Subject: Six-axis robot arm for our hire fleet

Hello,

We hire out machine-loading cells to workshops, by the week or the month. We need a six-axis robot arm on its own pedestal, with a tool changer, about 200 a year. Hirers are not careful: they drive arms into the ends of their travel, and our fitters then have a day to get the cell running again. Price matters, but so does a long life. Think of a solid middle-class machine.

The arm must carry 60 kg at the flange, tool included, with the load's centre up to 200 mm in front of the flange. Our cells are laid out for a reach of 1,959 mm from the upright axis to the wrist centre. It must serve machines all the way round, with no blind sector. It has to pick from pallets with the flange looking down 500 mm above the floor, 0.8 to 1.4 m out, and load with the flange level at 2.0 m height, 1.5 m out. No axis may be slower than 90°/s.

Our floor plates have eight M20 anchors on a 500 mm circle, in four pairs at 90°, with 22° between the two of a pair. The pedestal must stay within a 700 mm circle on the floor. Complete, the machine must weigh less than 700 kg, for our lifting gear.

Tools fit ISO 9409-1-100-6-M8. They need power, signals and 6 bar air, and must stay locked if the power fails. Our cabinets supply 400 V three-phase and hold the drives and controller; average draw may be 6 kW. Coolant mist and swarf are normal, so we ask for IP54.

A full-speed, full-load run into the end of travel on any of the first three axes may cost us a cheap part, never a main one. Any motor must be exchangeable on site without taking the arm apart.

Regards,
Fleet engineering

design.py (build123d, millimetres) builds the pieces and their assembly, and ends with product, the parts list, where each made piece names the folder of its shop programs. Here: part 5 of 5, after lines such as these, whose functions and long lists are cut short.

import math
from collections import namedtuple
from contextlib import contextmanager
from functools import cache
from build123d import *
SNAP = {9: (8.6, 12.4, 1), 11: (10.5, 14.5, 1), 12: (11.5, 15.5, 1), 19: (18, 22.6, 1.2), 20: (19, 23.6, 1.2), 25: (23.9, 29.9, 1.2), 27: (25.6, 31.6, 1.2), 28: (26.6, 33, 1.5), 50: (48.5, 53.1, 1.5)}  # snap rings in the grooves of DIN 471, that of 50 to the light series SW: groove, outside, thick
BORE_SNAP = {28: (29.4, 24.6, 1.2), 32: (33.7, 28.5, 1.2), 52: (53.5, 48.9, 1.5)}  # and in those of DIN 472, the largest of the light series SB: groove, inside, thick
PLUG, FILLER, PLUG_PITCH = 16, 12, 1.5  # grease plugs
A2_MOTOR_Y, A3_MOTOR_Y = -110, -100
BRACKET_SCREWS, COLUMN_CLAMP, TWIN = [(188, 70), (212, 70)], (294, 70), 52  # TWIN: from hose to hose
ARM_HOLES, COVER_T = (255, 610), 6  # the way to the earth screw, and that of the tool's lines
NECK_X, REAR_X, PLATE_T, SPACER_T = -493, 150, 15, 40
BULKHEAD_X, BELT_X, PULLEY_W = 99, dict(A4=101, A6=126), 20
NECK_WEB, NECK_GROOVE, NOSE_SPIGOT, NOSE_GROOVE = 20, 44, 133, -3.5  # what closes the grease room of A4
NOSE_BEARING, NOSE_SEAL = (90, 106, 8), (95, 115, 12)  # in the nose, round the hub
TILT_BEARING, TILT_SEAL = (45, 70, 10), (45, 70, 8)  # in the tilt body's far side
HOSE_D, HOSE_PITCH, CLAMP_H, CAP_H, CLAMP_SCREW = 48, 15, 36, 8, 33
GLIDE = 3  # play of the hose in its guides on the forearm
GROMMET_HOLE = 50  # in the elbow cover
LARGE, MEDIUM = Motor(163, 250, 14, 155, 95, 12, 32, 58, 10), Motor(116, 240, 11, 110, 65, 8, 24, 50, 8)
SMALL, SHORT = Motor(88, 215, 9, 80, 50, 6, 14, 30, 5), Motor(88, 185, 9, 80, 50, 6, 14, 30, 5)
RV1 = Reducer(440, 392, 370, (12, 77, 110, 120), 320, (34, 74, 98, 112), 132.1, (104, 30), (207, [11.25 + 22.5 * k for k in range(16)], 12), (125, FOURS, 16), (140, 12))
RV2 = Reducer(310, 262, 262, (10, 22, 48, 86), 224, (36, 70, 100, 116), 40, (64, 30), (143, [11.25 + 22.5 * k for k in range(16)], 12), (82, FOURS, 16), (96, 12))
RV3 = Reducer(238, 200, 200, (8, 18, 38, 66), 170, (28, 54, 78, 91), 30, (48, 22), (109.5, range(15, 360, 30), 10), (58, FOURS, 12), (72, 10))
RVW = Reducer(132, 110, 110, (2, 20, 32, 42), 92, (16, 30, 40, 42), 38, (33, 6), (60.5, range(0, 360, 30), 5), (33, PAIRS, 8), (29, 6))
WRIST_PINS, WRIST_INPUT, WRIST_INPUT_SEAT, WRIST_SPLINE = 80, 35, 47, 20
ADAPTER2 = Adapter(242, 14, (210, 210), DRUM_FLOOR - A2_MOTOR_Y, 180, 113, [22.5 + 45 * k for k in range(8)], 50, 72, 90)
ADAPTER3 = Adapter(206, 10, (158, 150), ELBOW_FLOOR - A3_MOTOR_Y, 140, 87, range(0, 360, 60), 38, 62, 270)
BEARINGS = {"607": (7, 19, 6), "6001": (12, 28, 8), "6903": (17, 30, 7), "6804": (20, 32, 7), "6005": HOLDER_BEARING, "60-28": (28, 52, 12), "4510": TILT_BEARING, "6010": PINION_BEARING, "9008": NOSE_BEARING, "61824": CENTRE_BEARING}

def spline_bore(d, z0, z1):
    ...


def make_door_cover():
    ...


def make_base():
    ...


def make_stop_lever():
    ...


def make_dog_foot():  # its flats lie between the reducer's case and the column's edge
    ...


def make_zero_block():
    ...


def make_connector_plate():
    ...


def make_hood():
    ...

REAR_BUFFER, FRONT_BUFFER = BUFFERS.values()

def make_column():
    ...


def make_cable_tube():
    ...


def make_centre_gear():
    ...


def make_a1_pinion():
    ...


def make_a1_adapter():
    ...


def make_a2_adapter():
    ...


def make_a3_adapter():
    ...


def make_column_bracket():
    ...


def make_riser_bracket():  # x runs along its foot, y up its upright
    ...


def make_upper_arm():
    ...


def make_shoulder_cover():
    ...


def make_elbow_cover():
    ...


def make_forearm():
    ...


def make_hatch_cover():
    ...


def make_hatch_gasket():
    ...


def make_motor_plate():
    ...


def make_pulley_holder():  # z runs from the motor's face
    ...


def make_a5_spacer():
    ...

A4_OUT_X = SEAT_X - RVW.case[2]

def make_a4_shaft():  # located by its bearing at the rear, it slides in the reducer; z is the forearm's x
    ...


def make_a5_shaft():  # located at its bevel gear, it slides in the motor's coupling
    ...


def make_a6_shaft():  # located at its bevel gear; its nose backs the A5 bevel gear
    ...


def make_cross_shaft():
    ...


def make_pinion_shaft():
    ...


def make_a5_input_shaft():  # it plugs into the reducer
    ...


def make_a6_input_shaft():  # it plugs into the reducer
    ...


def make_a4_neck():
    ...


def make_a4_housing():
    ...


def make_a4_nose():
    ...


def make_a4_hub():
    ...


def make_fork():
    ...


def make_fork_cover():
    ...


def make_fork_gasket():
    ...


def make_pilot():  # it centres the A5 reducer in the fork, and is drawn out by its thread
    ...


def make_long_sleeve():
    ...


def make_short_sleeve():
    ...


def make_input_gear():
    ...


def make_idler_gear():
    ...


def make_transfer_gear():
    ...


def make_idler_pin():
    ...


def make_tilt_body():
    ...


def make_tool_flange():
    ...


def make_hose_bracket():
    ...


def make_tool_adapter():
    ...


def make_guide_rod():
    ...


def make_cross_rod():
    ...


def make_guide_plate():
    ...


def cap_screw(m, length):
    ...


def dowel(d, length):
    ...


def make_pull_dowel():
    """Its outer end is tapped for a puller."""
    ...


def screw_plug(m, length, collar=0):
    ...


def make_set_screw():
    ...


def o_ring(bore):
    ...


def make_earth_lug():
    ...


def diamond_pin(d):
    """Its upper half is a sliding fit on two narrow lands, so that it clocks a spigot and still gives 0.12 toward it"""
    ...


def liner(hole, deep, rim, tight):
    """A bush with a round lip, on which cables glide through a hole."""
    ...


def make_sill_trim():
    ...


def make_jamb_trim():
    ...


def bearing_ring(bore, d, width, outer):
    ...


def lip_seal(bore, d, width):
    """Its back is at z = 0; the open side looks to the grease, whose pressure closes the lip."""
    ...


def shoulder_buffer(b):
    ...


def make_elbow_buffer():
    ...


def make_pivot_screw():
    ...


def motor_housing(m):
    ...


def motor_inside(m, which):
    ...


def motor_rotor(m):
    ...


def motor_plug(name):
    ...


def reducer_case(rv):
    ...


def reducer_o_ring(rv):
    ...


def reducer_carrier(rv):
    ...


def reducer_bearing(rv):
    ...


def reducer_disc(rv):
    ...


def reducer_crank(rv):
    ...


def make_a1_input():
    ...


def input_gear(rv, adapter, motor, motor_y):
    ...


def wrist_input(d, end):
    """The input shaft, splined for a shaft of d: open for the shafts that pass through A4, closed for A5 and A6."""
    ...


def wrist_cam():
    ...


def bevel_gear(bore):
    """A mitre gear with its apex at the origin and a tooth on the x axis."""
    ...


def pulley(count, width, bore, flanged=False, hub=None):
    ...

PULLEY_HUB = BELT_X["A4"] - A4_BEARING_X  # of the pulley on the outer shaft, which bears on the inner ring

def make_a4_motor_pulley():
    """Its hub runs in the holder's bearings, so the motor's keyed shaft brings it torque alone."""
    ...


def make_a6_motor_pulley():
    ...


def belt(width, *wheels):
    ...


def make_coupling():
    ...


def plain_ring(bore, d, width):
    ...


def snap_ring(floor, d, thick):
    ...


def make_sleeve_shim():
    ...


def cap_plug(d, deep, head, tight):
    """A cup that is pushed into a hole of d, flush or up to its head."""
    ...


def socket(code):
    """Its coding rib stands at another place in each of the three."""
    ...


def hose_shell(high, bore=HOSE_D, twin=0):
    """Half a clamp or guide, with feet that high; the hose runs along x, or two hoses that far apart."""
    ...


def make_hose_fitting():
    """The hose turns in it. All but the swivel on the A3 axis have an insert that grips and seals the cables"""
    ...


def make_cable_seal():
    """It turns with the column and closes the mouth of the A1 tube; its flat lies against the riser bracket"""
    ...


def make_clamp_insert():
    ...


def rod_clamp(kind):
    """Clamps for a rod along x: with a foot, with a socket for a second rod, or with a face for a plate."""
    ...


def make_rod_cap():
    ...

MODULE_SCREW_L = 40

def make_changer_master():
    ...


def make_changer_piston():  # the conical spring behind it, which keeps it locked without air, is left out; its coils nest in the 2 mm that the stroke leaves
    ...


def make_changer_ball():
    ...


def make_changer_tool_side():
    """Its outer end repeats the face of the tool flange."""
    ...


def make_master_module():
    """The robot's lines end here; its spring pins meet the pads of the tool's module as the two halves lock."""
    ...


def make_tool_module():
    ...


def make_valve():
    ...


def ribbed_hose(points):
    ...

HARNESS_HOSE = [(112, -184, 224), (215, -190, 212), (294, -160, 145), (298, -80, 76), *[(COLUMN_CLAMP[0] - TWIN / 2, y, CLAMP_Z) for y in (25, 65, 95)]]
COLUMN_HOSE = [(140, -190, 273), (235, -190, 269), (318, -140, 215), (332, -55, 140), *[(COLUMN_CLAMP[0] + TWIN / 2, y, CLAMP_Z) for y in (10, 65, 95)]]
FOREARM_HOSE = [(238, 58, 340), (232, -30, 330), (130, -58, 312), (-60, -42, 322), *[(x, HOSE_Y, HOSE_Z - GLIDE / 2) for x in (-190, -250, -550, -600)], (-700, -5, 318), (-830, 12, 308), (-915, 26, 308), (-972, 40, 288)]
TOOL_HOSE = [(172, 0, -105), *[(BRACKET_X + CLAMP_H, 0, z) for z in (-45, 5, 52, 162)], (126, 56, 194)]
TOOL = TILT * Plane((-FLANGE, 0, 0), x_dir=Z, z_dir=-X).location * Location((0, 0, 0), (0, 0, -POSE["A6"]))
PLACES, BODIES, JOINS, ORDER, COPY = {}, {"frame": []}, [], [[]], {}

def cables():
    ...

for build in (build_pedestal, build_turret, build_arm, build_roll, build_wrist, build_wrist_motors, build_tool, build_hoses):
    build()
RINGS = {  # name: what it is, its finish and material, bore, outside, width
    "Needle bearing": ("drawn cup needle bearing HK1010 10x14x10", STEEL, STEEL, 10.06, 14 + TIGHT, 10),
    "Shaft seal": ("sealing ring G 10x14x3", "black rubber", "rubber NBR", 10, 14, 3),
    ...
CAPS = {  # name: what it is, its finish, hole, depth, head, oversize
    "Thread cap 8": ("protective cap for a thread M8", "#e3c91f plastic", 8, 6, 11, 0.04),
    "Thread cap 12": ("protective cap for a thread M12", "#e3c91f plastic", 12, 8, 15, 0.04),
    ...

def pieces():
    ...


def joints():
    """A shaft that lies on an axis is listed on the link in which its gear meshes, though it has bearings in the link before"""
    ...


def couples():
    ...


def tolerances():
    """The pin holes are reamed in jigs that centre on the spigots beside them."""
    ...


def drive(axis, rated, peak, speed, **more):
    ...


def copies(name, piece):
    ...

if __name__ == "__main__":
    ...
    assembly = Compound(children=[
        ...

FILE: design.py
        *copies("Dowel 12x50", dowel(12, 50)),  # Dowel 12x50
        *copies("Sill trim", make_sill_trim()),  # Sill trim
        *copies("Jamb trim", make_jamb_trim()),  # Jamb trim
        *copies("Door cover", make_door_cover()),  # Door cover
        *copies("Base", make_base()),  # Base
        *copies("Serrated washer", plain_ring(*RINGS["Serrated washer"][3:])),  # Serrated washer
        *copies("Earth lug", make_earth_lug()),  # Earth lug
        *copies("Column", make_column()),  # Column
        *copies("Seal 100x120x8", lip_seal(100, 120, 8)),  # Seal 100x120x8
        *copies("A1 reducer case", reducer_case(RV1)),  # A1 reducer case
        *copies("A1 reducer carrier", reducer_carrier(RV1)),  # A1 reducer carrier
        *copies("A1 reducer input", make_a1_input()),  # A1 reducer input
        *copies("A1 reducer crankshaft", reducer_crank(RV1)),  # A1 reducer crankshaft
        *copies("A1 reducer disc", reducer_disc(RV1)),  # A1 reducer disc
        *copies("A1 reducer main bearing", reducer_bearing(RV1)),  # A1 reducer main bearing
        *copies("A1 reducer O-ring", reducer_o_ring(RV1)),  # A1 reducer O-ring
        *copies("Centre gear", make_centre_gear()),  # Centre gear
        *copies("Bearing 61824 inner ring", bearing_ring(*BEARINGS["61824"], False)),  # Bearing 61824 inner ring
        *copies("Bearing 61824 outer ring", bearing_ring(*BEARINGS["61824"], True)),  # Bearing 61824 outer ring
        *copies("Filler plug", screw_plug(FILLER, 12, 13)),  # Filler plug
        *copies("Cable tube", make_cable_tube()),  # Cable tube
        *copies("O-ring 96x2", o_ring(96)),  # O-ring 96x2
        *copies("Tube liner", liner(92, 12, 4, 0.08)),  # Tube liner
        *copies("Diamond pin 12x20", diamond_pin(12)),  # Diamond pin 12x20
        *copies("Zero block", make_zero_block()),  # Zero block
        *copies("Dog foot", make_dog_foot()),  # Dog foot
        *copies("Thread cap 12", cap_plug(*CAPS["Thread cap 12"][2:])),  # Thread cap 12
        *copies("Hose clamp foot", hose_shell(CLAMP_H)),  # Hose clamp foot
        *copies("Clamp insert", make_clamp_insert()),  # Clamp insert
        *copies("Hose clamp cap", hose_shell(CAP_H)),  # Hose clamp cap
        *copies("Stop lever", make_stop_lever()),  # Stop lever
        *copies("Pivot screw", make_pivot_screw()),  # Pivot screw
        *copies("A1 adapter", make_a1_adapter()),  # A1 adapter
        *copies("O-ring 86x2", o_ring(86)),  # O-ring 86x2
        *copies("Seal 50x72x8", lip_seal(50, 72, 8)),  # Seal 50x72x8
        *copies("Bearing 6010 inner ring", bearing_ring(*BEARINGS["6010"], False)),  # Bearing 6010 inner ring
        *copies("Bearing 6010 outer ring", bearing_ring(*BEARINGS["6010"], True)),  # Bearing 6010 outer ring
        *copies("A1 pinion", make_a1_pinion()),  # A1 pinion
        *copies("Snap ring 50", snap_ring(*SNAP[50])),  # Snap ring 50
        *copies("Bore cap 42", cap_plug(*CAPS["Bore cap 42"][2:])),  # Bore cap 42
        *copies("Cable seal", make_cable_seal()),  # Cable seal
        *copies("Riser bracket", make_riser_bracket()),  # Riser bracket
        *copies("Main motor housing", motor_housing(LARGE)),  # Main motor housing
        *copies("Main motor rotor", motor_rotor(LARGE)),  # Main motor rotor
        *copies("Main motor stator", motor_inside(LARGE, "stator")),  # Main motor stator
        *copies("Main motor brake", motor_inside(LARGE, "brake")),  # Main motor brake
        *copies("Main motor encoder", motor_inside(LARGE, "encoder")),  # Main motor encoder
        *copies("Main power plug", motor_plug("Main power plug")),  # Main power plug
        *copies("Encoder plug", motor_plug("Encoder plug")),  # Encoder plug
        *copies("Grease plug", screw_plug(PLUG, 10)),  # Grease plug
        *copies("A2 reducer case", reducer_case(RV2)),  # A2 reducer case
        *copies("A2 reducer carrier", reducer_carrier(RV2)),  # A2 reducer carrier
        *copies("A2 reducer input gear", input_gear(RV2, ADAPTER2, LARGE, A2_MOTOR_Y)),  # A2 reducer input gear
        *copies("A2 reducer crankshaft", reducer_crank(RV2)),  # A2 reducer crankshaft
        *copies("A2 reducer disc", reducer_disc(RV2)),  # A2 reducer disc
        *copies("A2 reducer main bearing", reducer_bearing(RV2)),  # A2 reducer main bearing
        *copies("A2 reducer O-ring", reducer_o_ring(RV2)),  # A2 reducer O-ring
        *copies("A2 adapter", make_a2_adapter()),  # A2 adapter
        *copies("O-ring 176x2", o_ring(176)),  # O-ring 176x2
        *copies("Rear buffer", shoulder_buffer(REAR_BUFFER)),  # Rear buffer
        *copies("Front buffer", shoulder_buffer(FRONT_BUFFER)),  # Front buffer
        *copies("Upper arm", make_upper_arm()),  # Upper arm
        *copies("Hole cap 44", cap_plug(*CAPS["Hole cap 44"][2:])),  # Hole cap 44
        *copies("Forearm", make_forearm()),  # Forearm
        *copies("A3 reducer case", reducer_case(RV3)),  # A3 reducer case
        *copies("A3 reducer carrier", reducer_carrier(RV3)),  # A3 reducer carrier
        *copies("A3 reducer input gear", input_gear(RV3, ADAPTER3, MEDIUM, A3_MOTOR_Y)),  # A3 reducer input gear
        *copies("A3 reducer crankshaft", reducer_crank(RV3)),  # A3 reducer crankshaft
        *copies("A3 reducer disc", reducer_disc(RV3)),  # A3 reducer disc
        *copies("A3 reducer main bearing", reducer_bearing(RV3)),  # A3 reducer main bearing
        *copies("A3 reducer O-ring", reducer_o_ring(RV3)),  # A3 reducer O-ring
        *copies("Diamond pin 10x20", diamond_pin(10)),  # Diamond pin 10x20
        *copies("A3 adapter", make_a3_adapter()),  # A3 adapter
        *copies("O-ring 136x2", o_ring(136)),  # O-ring 136x2
        *copies("Seal 38x62x8", lip_seal(38, 62, 8)),  # Seal 38x62x8
        *copies("Elbow motor housing", motor_housing(MEDIUM)),  # Elbow motor housing
        *copies("Elbow motor rotor", motor_rotor(MEDIUM)),  # Elbow motor rotor
        *copies("Elbow motor stator", motor_inside(MEDIUM, "stator")),  # Elbow motor stator
        *copies("Elbow motor brake", motor_inside(MEDIUM, "brake")),  # Elbow motor brake
        *copies("Elbow motor encoder", motor_inside(MEDIUM, "encoder")),  # Elbow motor encoder
        *copies("Power plug", motor_plug("Power plug")),  # Power plug
        *copies("Elbow buffer", make_elbow_buffer()),  # Elbow buffer
        *copies("Edge grommet", liner(GROMMET_HOLE, COVER_T, 3, 0.6)),  # Edge grommet
        *copies("Thread cap 8", cap_plug(*CAPS["Thread cap 8"][2:])),  # Thread cap 8
        *copies("Hose fitting", make_hose_fitting()),  # Hose fitting
        *copies("Hose swivel", make_hose_fitting()),  # Hose swivel
        *copies("Shoulder cover", make_shoulder_cover()),  # Shoulder cover
        *copies("Elbow cover", make_elbow_cover()),  # Elbow cover
        *copies("A4 neck", make_a4_neck()),  # A4 neck
        *copies("O-ring 126x2", o_ring(126)),  # O-ring 126x2
        *copies("Seal 35x47x7", lip_seal(35, 47, 7)),  # Seal 35x47x7
        *copies("A4 housing", make_a4_housing()),  # A4 housing
        *copies("Wrist reducer case", reducer_case(RVW)),  # Wrist reducer case
        *copies("Wrist reducer carrier", reducer_carrier(RVW)),  # Wrist reducer carrier
        *copies("Wrist reducer input 28", wrist_input(28, NECK_X - NECK_WEB + 10 - A4_OUT_X)),  # Wrist reducer input 28
        *copies("Wrist reducer cam", wrist_cam()),  # Wrist reducer cam
        *copies("Wrist reducer input bearing", plain_ring(WRIST_INPUT + 0.06, WRIST_INPUT_SEAT, 7)),  # Wrist reducer input bearing
        *copies("Wrist reducer input seal", lip_seal(WRIST_INPUT, WRIST_INPUT_SEAT, 4)),  # Wrist reducer input seal
        *copies("Wrist reducer disc", reducer_disc(RVW)),  # Wrist reducer disc
        *copies("Wrist reducer main bearing", reducer_bearing(RVW)),  # Wrist reducer main bearing
        *copies("Wrist reducer O-ring", reducer_o_ring(RVW)),  # Wrist reducer O-ring
        *copies("Diamond pin 6x14", diamond_pin(6)),  # Diamond pin 6x14
        *copies("A4 nose", make_a4_nose()),  # A4 nose
        *copies("O-ring 129x2", o_ring(129)),  # O-ring 129x2
        *copies("Bearing 9008 inner ring", bearing_ring(*BEARINGS["9008"], False)),  # Bearing 9008 inner ring
        *copies("Bearing 9008 outer ring", bearing_ring(*BEARINGS["9008"], True)),  # Bearing 9008 outer ring
        *copies("Seal 95x115x12", lip_seal(*NOSE_SEAL)),  # Seal 95x115x12
        *copies("A4 hub", make_a4_hub()),  # A4 hub
        *copies("Steady bush", plain_ring(*RINGS["Steady bush"][3:])),  # Steady bush
        *copies("A4 shaft", make_a4_shaft()),  # A4 shaft
        *copies("Snap ring 28", snap_ring(*SNAP[28])),  # Snap ring 28
        *copies("Bearing 60-28 inner ring", bearing_ring(*BEARINGS["60-28"], False)),  # Bearing 60-28 inner ring
        *copies("Bearing 60-28 outer ring", bearing_ring(*BEARINGS["60-28"], True)),  # Bearing 60-28 outer ring
        *copies("Bore snap ring 52", snap_ring(*BORE_SNAP[52])),  # Bore snap ring 52
        *copies("Shaft pulley 28", pulley(32, PULLEY_W, spline_bore(28, -PULLEY_HUB, PULLEY_W), True, (33, -PULLEY_HUB, 0))),  # Shaft pulley 28
        *copies("Snap ring 27", snap_ring(*SNAP[27])),  # Snap ring 27
        *copies("Fork", make_fork()),  # Fork
        *copies("Shim 13", plain_ring(*RINGS["Shim 13"][3:])),  # Shim 13
        *copies("Short sleeve", make_short_sleeve()),  # Short sleeve
        *copies("Sleeve shim", make_sleeve_shim()),  # Sleeve shim
        *copies("O-ring 41x2", o_ring(41)),  # O-ring 41x2
        *copies("Seal 20x28x4", lip_seal(20, 28, 4)),  # Seal 20x28x4
        *copies("Bearing 6804 inner ring", bearing_ring(*BEARINGS["6804"], False)),  # Bearing 6804 inner ring
        *copies("Bearing 6804 outer ring", bearing_ring(*BEARINGS["6804"], True)),  # Bearing 6804 outer ring
        *copies("A6 shaft", make_a6_shaft()),  # A6 shaft
        *copies("Shaft seal", plain_ring(*RINGS["Shaft seal"][3:])),  # Shaft seal
        *copies("Needle bearing", plain_ring(*RINGS["Needle bearing"][3:])),  # Needle bearing
        *copies("Snap ring 20", snap_ring(*SNAP[20])),  # Snap ring 20
        *copies("Bevel gear 20", bevel_gear(20)),  # Bevel gear 20
        *copies("Snap ring 19", snap_ring(*SNAP[19])),  # Snap ring 19
        *copies("A5 shaft", make_a5_shaft()),  # A5 shaft
        *copies("Steady ring", plain_ring(*RINGS["Steady ring"][3:])),  # Steady ring
        *copies("Shim 10", plain_ring(*RINGS["Shim 10"][3:])),  # Shim 10
        *copies("Thrust race", plain_ring(*RINGS["Thrust race"][3:])),  # Thrust race
        *copies("Bevel gear 10", bevel_gear(10)),  # Bevel gear 10
        *copies("Snap ring 9", snap_ring(*SNAP[9])),  # Snap ring 9
        *copies("Bearing 607 inner ring", bearing_ring(*BEARINGS["607"], False)),  # Bearing 607 inner ring
        *copies("Bearing 607 outer ring", bearing_ring(*BEARINGS["607"], True)),  # Bearing 607 outer ring
        *copies("Tilt body", make_tilt_body()),  # Tilt body
        *copies("Bearing 4510 inner ring", bearing_ring(*BEARINGS["4510"], False)),  # Bearing 4510 inner ring
        *copies("Bearing 4510 outer ring", bearing_ring(*BEARINGS["4510"], True)),  # Bearing 4510 outer ring
        *copies("Seal 45x70x8", lip_seal(*TILT_SEAL)),  # Seal 45x70x8
        *copies("Wrist reducer input 12", wrist_input(12, RVW.case[3])),  # Wrist reducer input 12
        *copies("A6 input shaft", make_a6_input_shaft()),  # A6 input shaft
        *copies("Pilot", make_pilot()),  # Pilot
        *copies("Pull dowel 6x40", make_pull_dowel()),  # Pull dowel 6x40
        *copies("Bore cap 40", cap_plug(*CAPS["Bore cap 40"][2:])),  # Bore cap 40
        *copies("Hard washer", plain_ring(*RINGS["Hard washer"][3:])),  # Hard washer
        *copies("Long sleeve", make_long_sleeve()),  # Long sleeve
        *copies("Cross shaft", make_cross_shaft()),  # Cross shaft
        *copies("Idler pin", make_idler_pin()),  # Idler pin
        *copies("Idler gear", make_idler_gear()),  # Idler gear
        *copies("Bearing 6001 inner ring", bearing_ring(*BEARINGS["6001"], False)),  # Bearing 6001 inner ring
        *copies("Bearing 6001 outer ring", bearing_ring(*BEARINGS["6001"], True)),  # Bearing 6001 outer ring
        *copies("Spacer 20", plain_ring(*RINGS["Spacer 20"][3:])),  # Spacer 20
        *copies("Transfer gear", make_transfer_gear()),  # Transfer gear
        *copies("Pinion shaft", make_pinion_shaft()),  # Pinion shaft
        *copies("Spacer 12", plain_ring(*RINGS["Spacer 12"][3:])),  # Spacer 12
        *copies("Snap ring 12", snap_ring(*SNAP[12])),  # Snap ring 12
        *copies("A5 input shaft", make_a5_input_shaft()),  # A5 input shaft
        *copies("Snap ring 11", snap_ring(*SNAP[11])),  # Snap ring 11
        *copies("Bore snap ring 28", snap_ring(*BORE_SNAP[28])),  # Bore snap ring 28
        *copies("Bore snap ring 32", snap_ring(*BORE_SNAP[32])),  # Bore snap ring 32
        *copies("Input gear", make_input_gear()),  # Input gear
        *copies("Fork gasket", make_fork_gasket()),  # Fork gasket
        *copies("Fork cover", make_fork_cover()),  # Fork cover
        *copies("Shaft pulley 20", pulley(32, PULLEY_W, spline_bore(20, 0, PULLEY_W), True)),  # Shaft pulley 20
        *copies("Motor belt", belt(16, (0, 0, 32), (0, 130, 32))),  # Motor belt
        *copies("Bearing 6903 inner ring", bearing_ring(*BEARINGS["6903"], False)),  # Bearing 6903 inner ring
        *copies("Bearing 6903 outer ring", bearing_ring(*BEARINGS["6903"], True)),  # Bearing 6903 outer ring
        *copies("Motor plate", make_motor_plate()),  # Motor plate
        *copies("Wrist motor housing", motor_housing(SMALL)),  # Wrist motor housing
        *copies("Wrist motor rotor", motor_rotor(SMALL)),  # Wrist motor rotor
        *copies("Wrist motor stator", motor_inside(SMALL, "stator")),  # Wrist motor stator
        *copies("Wrist motor brake", motor_inside(SMALL, "brake")),  # Wrist motor brake
        *copies("Wrist motor encoder", motor_inside(SMALL, "encoder")),  # Wrist motor encoder
        *copies("Pulley holder", make_pulley_holder()),  # Pulley holder
        *copies("Bearing 6005 inner ring", bearing_ring(*BEARINGS["6005"], False)),  # Bearing 6005 inner ring

        *copies("Bearing 6005 outer ring", bearing_ring(*BEARINGS["6005"], True)),  # Bearing 6005 outer ring
        *copies("A4 motor pulley", make_a4_motor_pulley()),  # A4 motor pulley
        *copies("Snap ring 25", snap_ring(*SNAP[25])),  # Snap ring 25
        *copies("Set screw M5x6", make_set_screw()),  # Set screw M5x6
        *copies("Washer M5", plain_ring(5.3, 10, 1)),  # Washer M5
        *copies("Flange motor housing", motor_housing(SHORT)),  # Flange motor housing
        *copies("Flange motor rotor", motor_rotor(SHORT)),  # Flange motor rotor
        *copies("Flange motor stator", motor_inside(SHORT, "stator")),  # Flange motor stator
        *copies("Flange motor brake", motor_inside(SHORT, "brake")),  # Flange motor brake
        *copies("Flange motor encoder", motor_inside(SHORT, "encoder")),  # Flange motor encoder
        *copies("A6 motor pulley", make_a6_motor_pulley()),  # A6 motor pulley
        *copies("Hole cap 22", cap_plug(*CAPS["Hole cap 22"][2:])),  # Hole cap 22
        *copies("A5 spacer", make_a5_spacer()),  # A5 spacer
        *copies("Shaft coupling", make_coupling()),  # Shaft coupling
        *copies("Hatch gasket", make_hatch_gasket()),  # Hatch gasket
        *copies("Hatch cover", make_hatch_cover()),  # Hatch cover
        *copies("Tool flange", make_tool_flange()),  # Tool flange
        *copies("Diamond pin 8x28", diamond_pin(8)),  # Diamond pin 8x28
        *copies("Hose bracket", make_hose_bracket()),  # Hose bracket
        *copies("Tool adapter", make_tool_adapter()),  # Tool adapter
        *copies("Changer piston", make_changer_piston()),  # Changer piston
        *copies("Changer ball", make_changer_ball()),  # Changer ball
        *copies("Changer master", make_changer_master()),  # Changer master
        *copies("Changer master module", make_master_module()),  # Changer master module
        *copies("Changer screw", cap_screw(5, MODULE_SCREW_L)),  # Changer screw
        *copies("Changer valve", make_valve()),  # Changer valve
        *copies("Changer tool side", make_changer_tool_side()),  # Changer tool side
        *copies("Changer tool module", make_tool_module()),  # Changer tool module
        *copies("Tool hose", ribbed_hose(TOOL_HOSE)),  # Tool hose
        *copies("Foot clamp", rod_clamp("foot")),  # Foot clamp
        *copies("Guide rod", make_guide_rod()),  # Guide rod
        *copies("Plate clamp", rod_clamp("plate")),  # Plate clamp
        *copies("Tee clamp", rod_clamp("tee")),  # Tee clamp
        *copies("Cross rod", make_cross_rod()),  # Cross rod
        *copies("Rod cap", make_rod_cap()),  # Rod cap
        *copies("Washer M8", plain_ring(8.4, 16, 1.6)),  # Washer M8
        *copies("Guide plate", make_guide_plate()),  # Guide plate
        *copies("Hose guide foot", hose_shell(CLAMP_H, HOSE_D + GLIDE)),  # Hose guide foot
        *copies("Forearm hose", ribbed_hose(FOREARM_HOSE)),  # Forearm hose
        *copies("Hose guide cap", hose_shell(CAP_H, HOSE_D + GLIDE)),  # Hose guide cap
        *copies("Column bracket", make_column_bracket()),  # Column bracket
        *copies("Twin clamp foot", hose_shell(CLAMP_H, twin=TWIN)),  # Twin clamp foot
        *copies("Harness hose", ribbed_hose(HARNESS_HOSE)),  # Harness hose
        *copies("Column hose", ribbed_hose(COLUMN_HOSE)),  # Column hose
        *copies("Twin clamp cap", hose_shell(CAP_H, twin=TWIN)),  # Twin clamp cap
        *copies("Connector plate", make_connector_plate()),  # Connector plate
        *copies("Power socket", socket(0)),  # Power socket
        *copies("Encoder socket", socket(1)),  # Encoder socket
        *copies("Tool socket", socket(2)),  # Tool socket
        *copies("Hood", make_hood()),  # Hood
        *copies("Cap screw M4x10, thread lock", cap_screw(4, 10)),  # Cap screw M4x10, thread lock
        *copies("Cap screw M4x12, thread lock", cap_screw(4, 12)),  # Cap screw M4x12, thread lock
        *copies("Cap screw M4x30, thread lock", cap_screw(4, 30)),  # Cap screw M4x30, thread lock
        *copies("Cap screw M4x50, thread lock", cap_screw(4, 50)),  # Cap screw M4x50, thread lock
        *copies("Cap screw M5x8, thread lock", cap_screw(5, 8)),  # Cap screw M5x8, thread lock
        *copies("Cap screw M5x12, thread lock", cap_screw(5, 12)),  # Cap screw M5x12, thread lock
        *copies("Cap screw M5x14, thread lock", cap_screw(5, 14)),  # Cap screw M5x14, thread lock
        *copies("Cap screw M5x16, thread lock", cap_screw(5, 16)),  # Cap screw M5x16, thread lock
        *copies("Cap screw M5x20, thread lock", cap_screw(5, 20)),  # Cap screw M5x20, thread lock
        *copies("Cap screw M5x25, thread lock", cap_screw(5, 25)),  # Cap screw M5x25, thread lock
        *copies("Cap screw M5x35, thread lock", cap_screw(5, 35)),  # Cap screw M5x35, thread lock
        *copies("Cap screw M6x10, thread lock", cap_screw(6, 10)),  # Cap screw M6x10, thread lock
        *copies("Cap screw M6x10", cap_screw(6, 10)),  # Cap screw M6x10
        *copies("Cap screw M6x12, thread lock", cap_screw(6, 12)),  # Cap screw M6x12, thread lock
        *copies("Cap screw M6x14, thread lock", cap_screw(6, 14)),  # Cap screw M6x14, thread lock
        *copies("Cap screw M6x16, thread lock", cap_screw(6, 16)),  # Cap screw M6x16, thread lock
        *copies("Cap screw M6x20, thread lock", cap_screw(6, 20)),  # Cap screw M6x20, thread lock
        *copies("Cap screw M6x30, thread lock", cap_screw(6, 30)),  # Cap screw M6x30, thread lock
        *copies("Cap screw M6x45, thread lock", cap_screw(6, 45)),  # Cap screw M6x45, thread lock
        *copies("Cap screw M6x50, thread lock", cap_screw(6, 50)),  # Cap screw M6x50, thread lock
        *copies("Cap screw M6x60, thread lock", cap_screw(6, 60)),  # Cap screw M6x60, thread lock
        *copies("Cap screw M8x10, bright", cap_screw(8, 10)),  # Cap screw M8x10, bright
        *copies("Cap screw M8x20, thread lock", cap_screw(8, 20)),  # Cap screw M8x20, thread lock
        *copies("Cap screw M8x25, thread lock", cap_screw(8, 25)),  # Cap screw M8x25, thread lock
        *copies("Cap screw M8x30, thread lock", cap_screw(8, 30)),  # Cap screw M8x30, thread lock
        *copies("Cap screw M8x35, thread lock", cap_screw(8, 35)),  # Cap screw M8x35, thread lock
        *copies("Cap screw M8x70, thread lock", cap_screw(8, 70)),  # Cap screw M8x70, thread lock
        *copies("Cap screw M10x40, thread lock", cap_screw(10, 40)),  # Cap screw M10x40, thread lock
        *copies("Cap screw M10x45, thread lock", cap_screw(10, 45)),  # Cap screw M10x45, thread lock
        *copies("Cap screw M12x35, thread lock", cap_screw(12, 35)),  # Cap screw M12x35, thread lock
        *copies("Cap screw M12x40, thread lock", cap_screw(12, 40)),  # Cap screw M12x40, thread lock
        *copies("Cap screw M12x50, thread lock", cap_screw(12, 50)),  # Cap screw M12x50, thread lock
        *copies("Cap screw M12x55, thread lock", cap_screw(12, 55)),  # Cap screw M12x55, thread lock
        *copies("Cap screw M16x35, thread lock", cap_screw(16, 35)),  # Cap screw M16x35, thread lock
        *copies("Cap screw M16x45, thread lock", cap_screw(16, 45)),  # Cap screw M16x45, thread lock
        *copies("Cap screw M16x50, thread lock", cap_screw(16, 50)),  # Cap screw M16x50, thread lock
        *copies("Cap screw M20x40", cap_screw(20, 40)),  # Cap screw M20x40
    ])

    product = {
        "name": "six-axis industrial robot arm, 60 kg, on a pedestal",
        "yearly": 200,
        "pieces": pieces(),
        "bodies": BODIES,
        "joins": JOINS,
        "joints": joints(),
        "couples": couples(),
        "followers": [{"joint": "stop lever", "between": ["Stop lever-1", COPY["dog"]], "pushed": True}],
        # Rated: the motor's lasting torque x ratio x 0.85 (0.8 in the wrist), or the reducer's own rating where that is less. The speed of A3 is limited for its buffers.
        "drives": [drive("A1", 2100, 6000, 130), drive("A2", 2750, 7000, 105), drive("A3", 1250, 3000, 110), drive("A4", 245, 600, 250),
                   drive("A5", 245, 600, 250, **{"with": "A4"}), drive("A6", 160, 450, 330, **{"with": "A5"})],
        "tools": [{"on": "Tool flange-1", "at": list(TOOL.position), "payload_kg": 60}],
        # Rails, all from the cabinet and through the three coded sockets under the hood:
        #   400 V three-phase, one servo drive an axis, with safe torque off from the cabinet's stop circuit: A1 and A2 14 A (40 A peak) on 4 x 2.5 mm2, A3 9 A (27 A), A4 and A5 5 A (16 A), A6 3 A (10 A) on 4 x 1.5 mm2.
        #   24 V, 1 A a brake, from each drive's brake output, on a pair in the same cable; the brakes close when it drops.
        #   12 V, 0.2 A an encoder, from each drive's feedback input, with the winding's temperature sensor, on the thin cable.
        #   24 V, 2 A and signals from the controller's outputs, on two lines in the tool hose to the changer's master module, which feeds the valve, the lock sensors and the tool's module.
        #   Air, 6 bar, from the tool socket through a tube in the same hose to the valve, and from it to both sides of the changer's piston; it stays locked without power, and by its spring without air.
        #   Earth: a core in each motor's cable, whose bare flange also earths the column or the forearm; the base and the upper arm have a screw and a 6 mm2 lead of their own, from the power socket.
        #   The fuses and the residual current breaker are in the cabinet.
        "cables": cables(),
        "order": ORDER[0],
        "show": [{"move": {"A1": -95, "A2": 50, "A3": 22, "A5": -51, "A6": 90}, "seconds": 1.6}, {"move": {"A2": 68, "A3": 26, "A5": -71}, "seconds": 0.7}, {"move": {"A2": 45, "A3": 15, "A5": -38}, "seconds": 0.7},
                 {"move": {"A1": 95, "A4": 45, "A6": -110}, "seconds": 2.6}, {"move": {"A1": 0, "A2": 0, "A3": 0, "A4": 0, "A5": 0, "A6": 0}, "seconds": 1.4}],
        "tolerances": tolerances(),
        "stands": False,
        "mounted": ["Foot ring-1"],
        "spec": {"grams": 541000, "volts": 400, "watts": 6000, "ip": 54},
    }
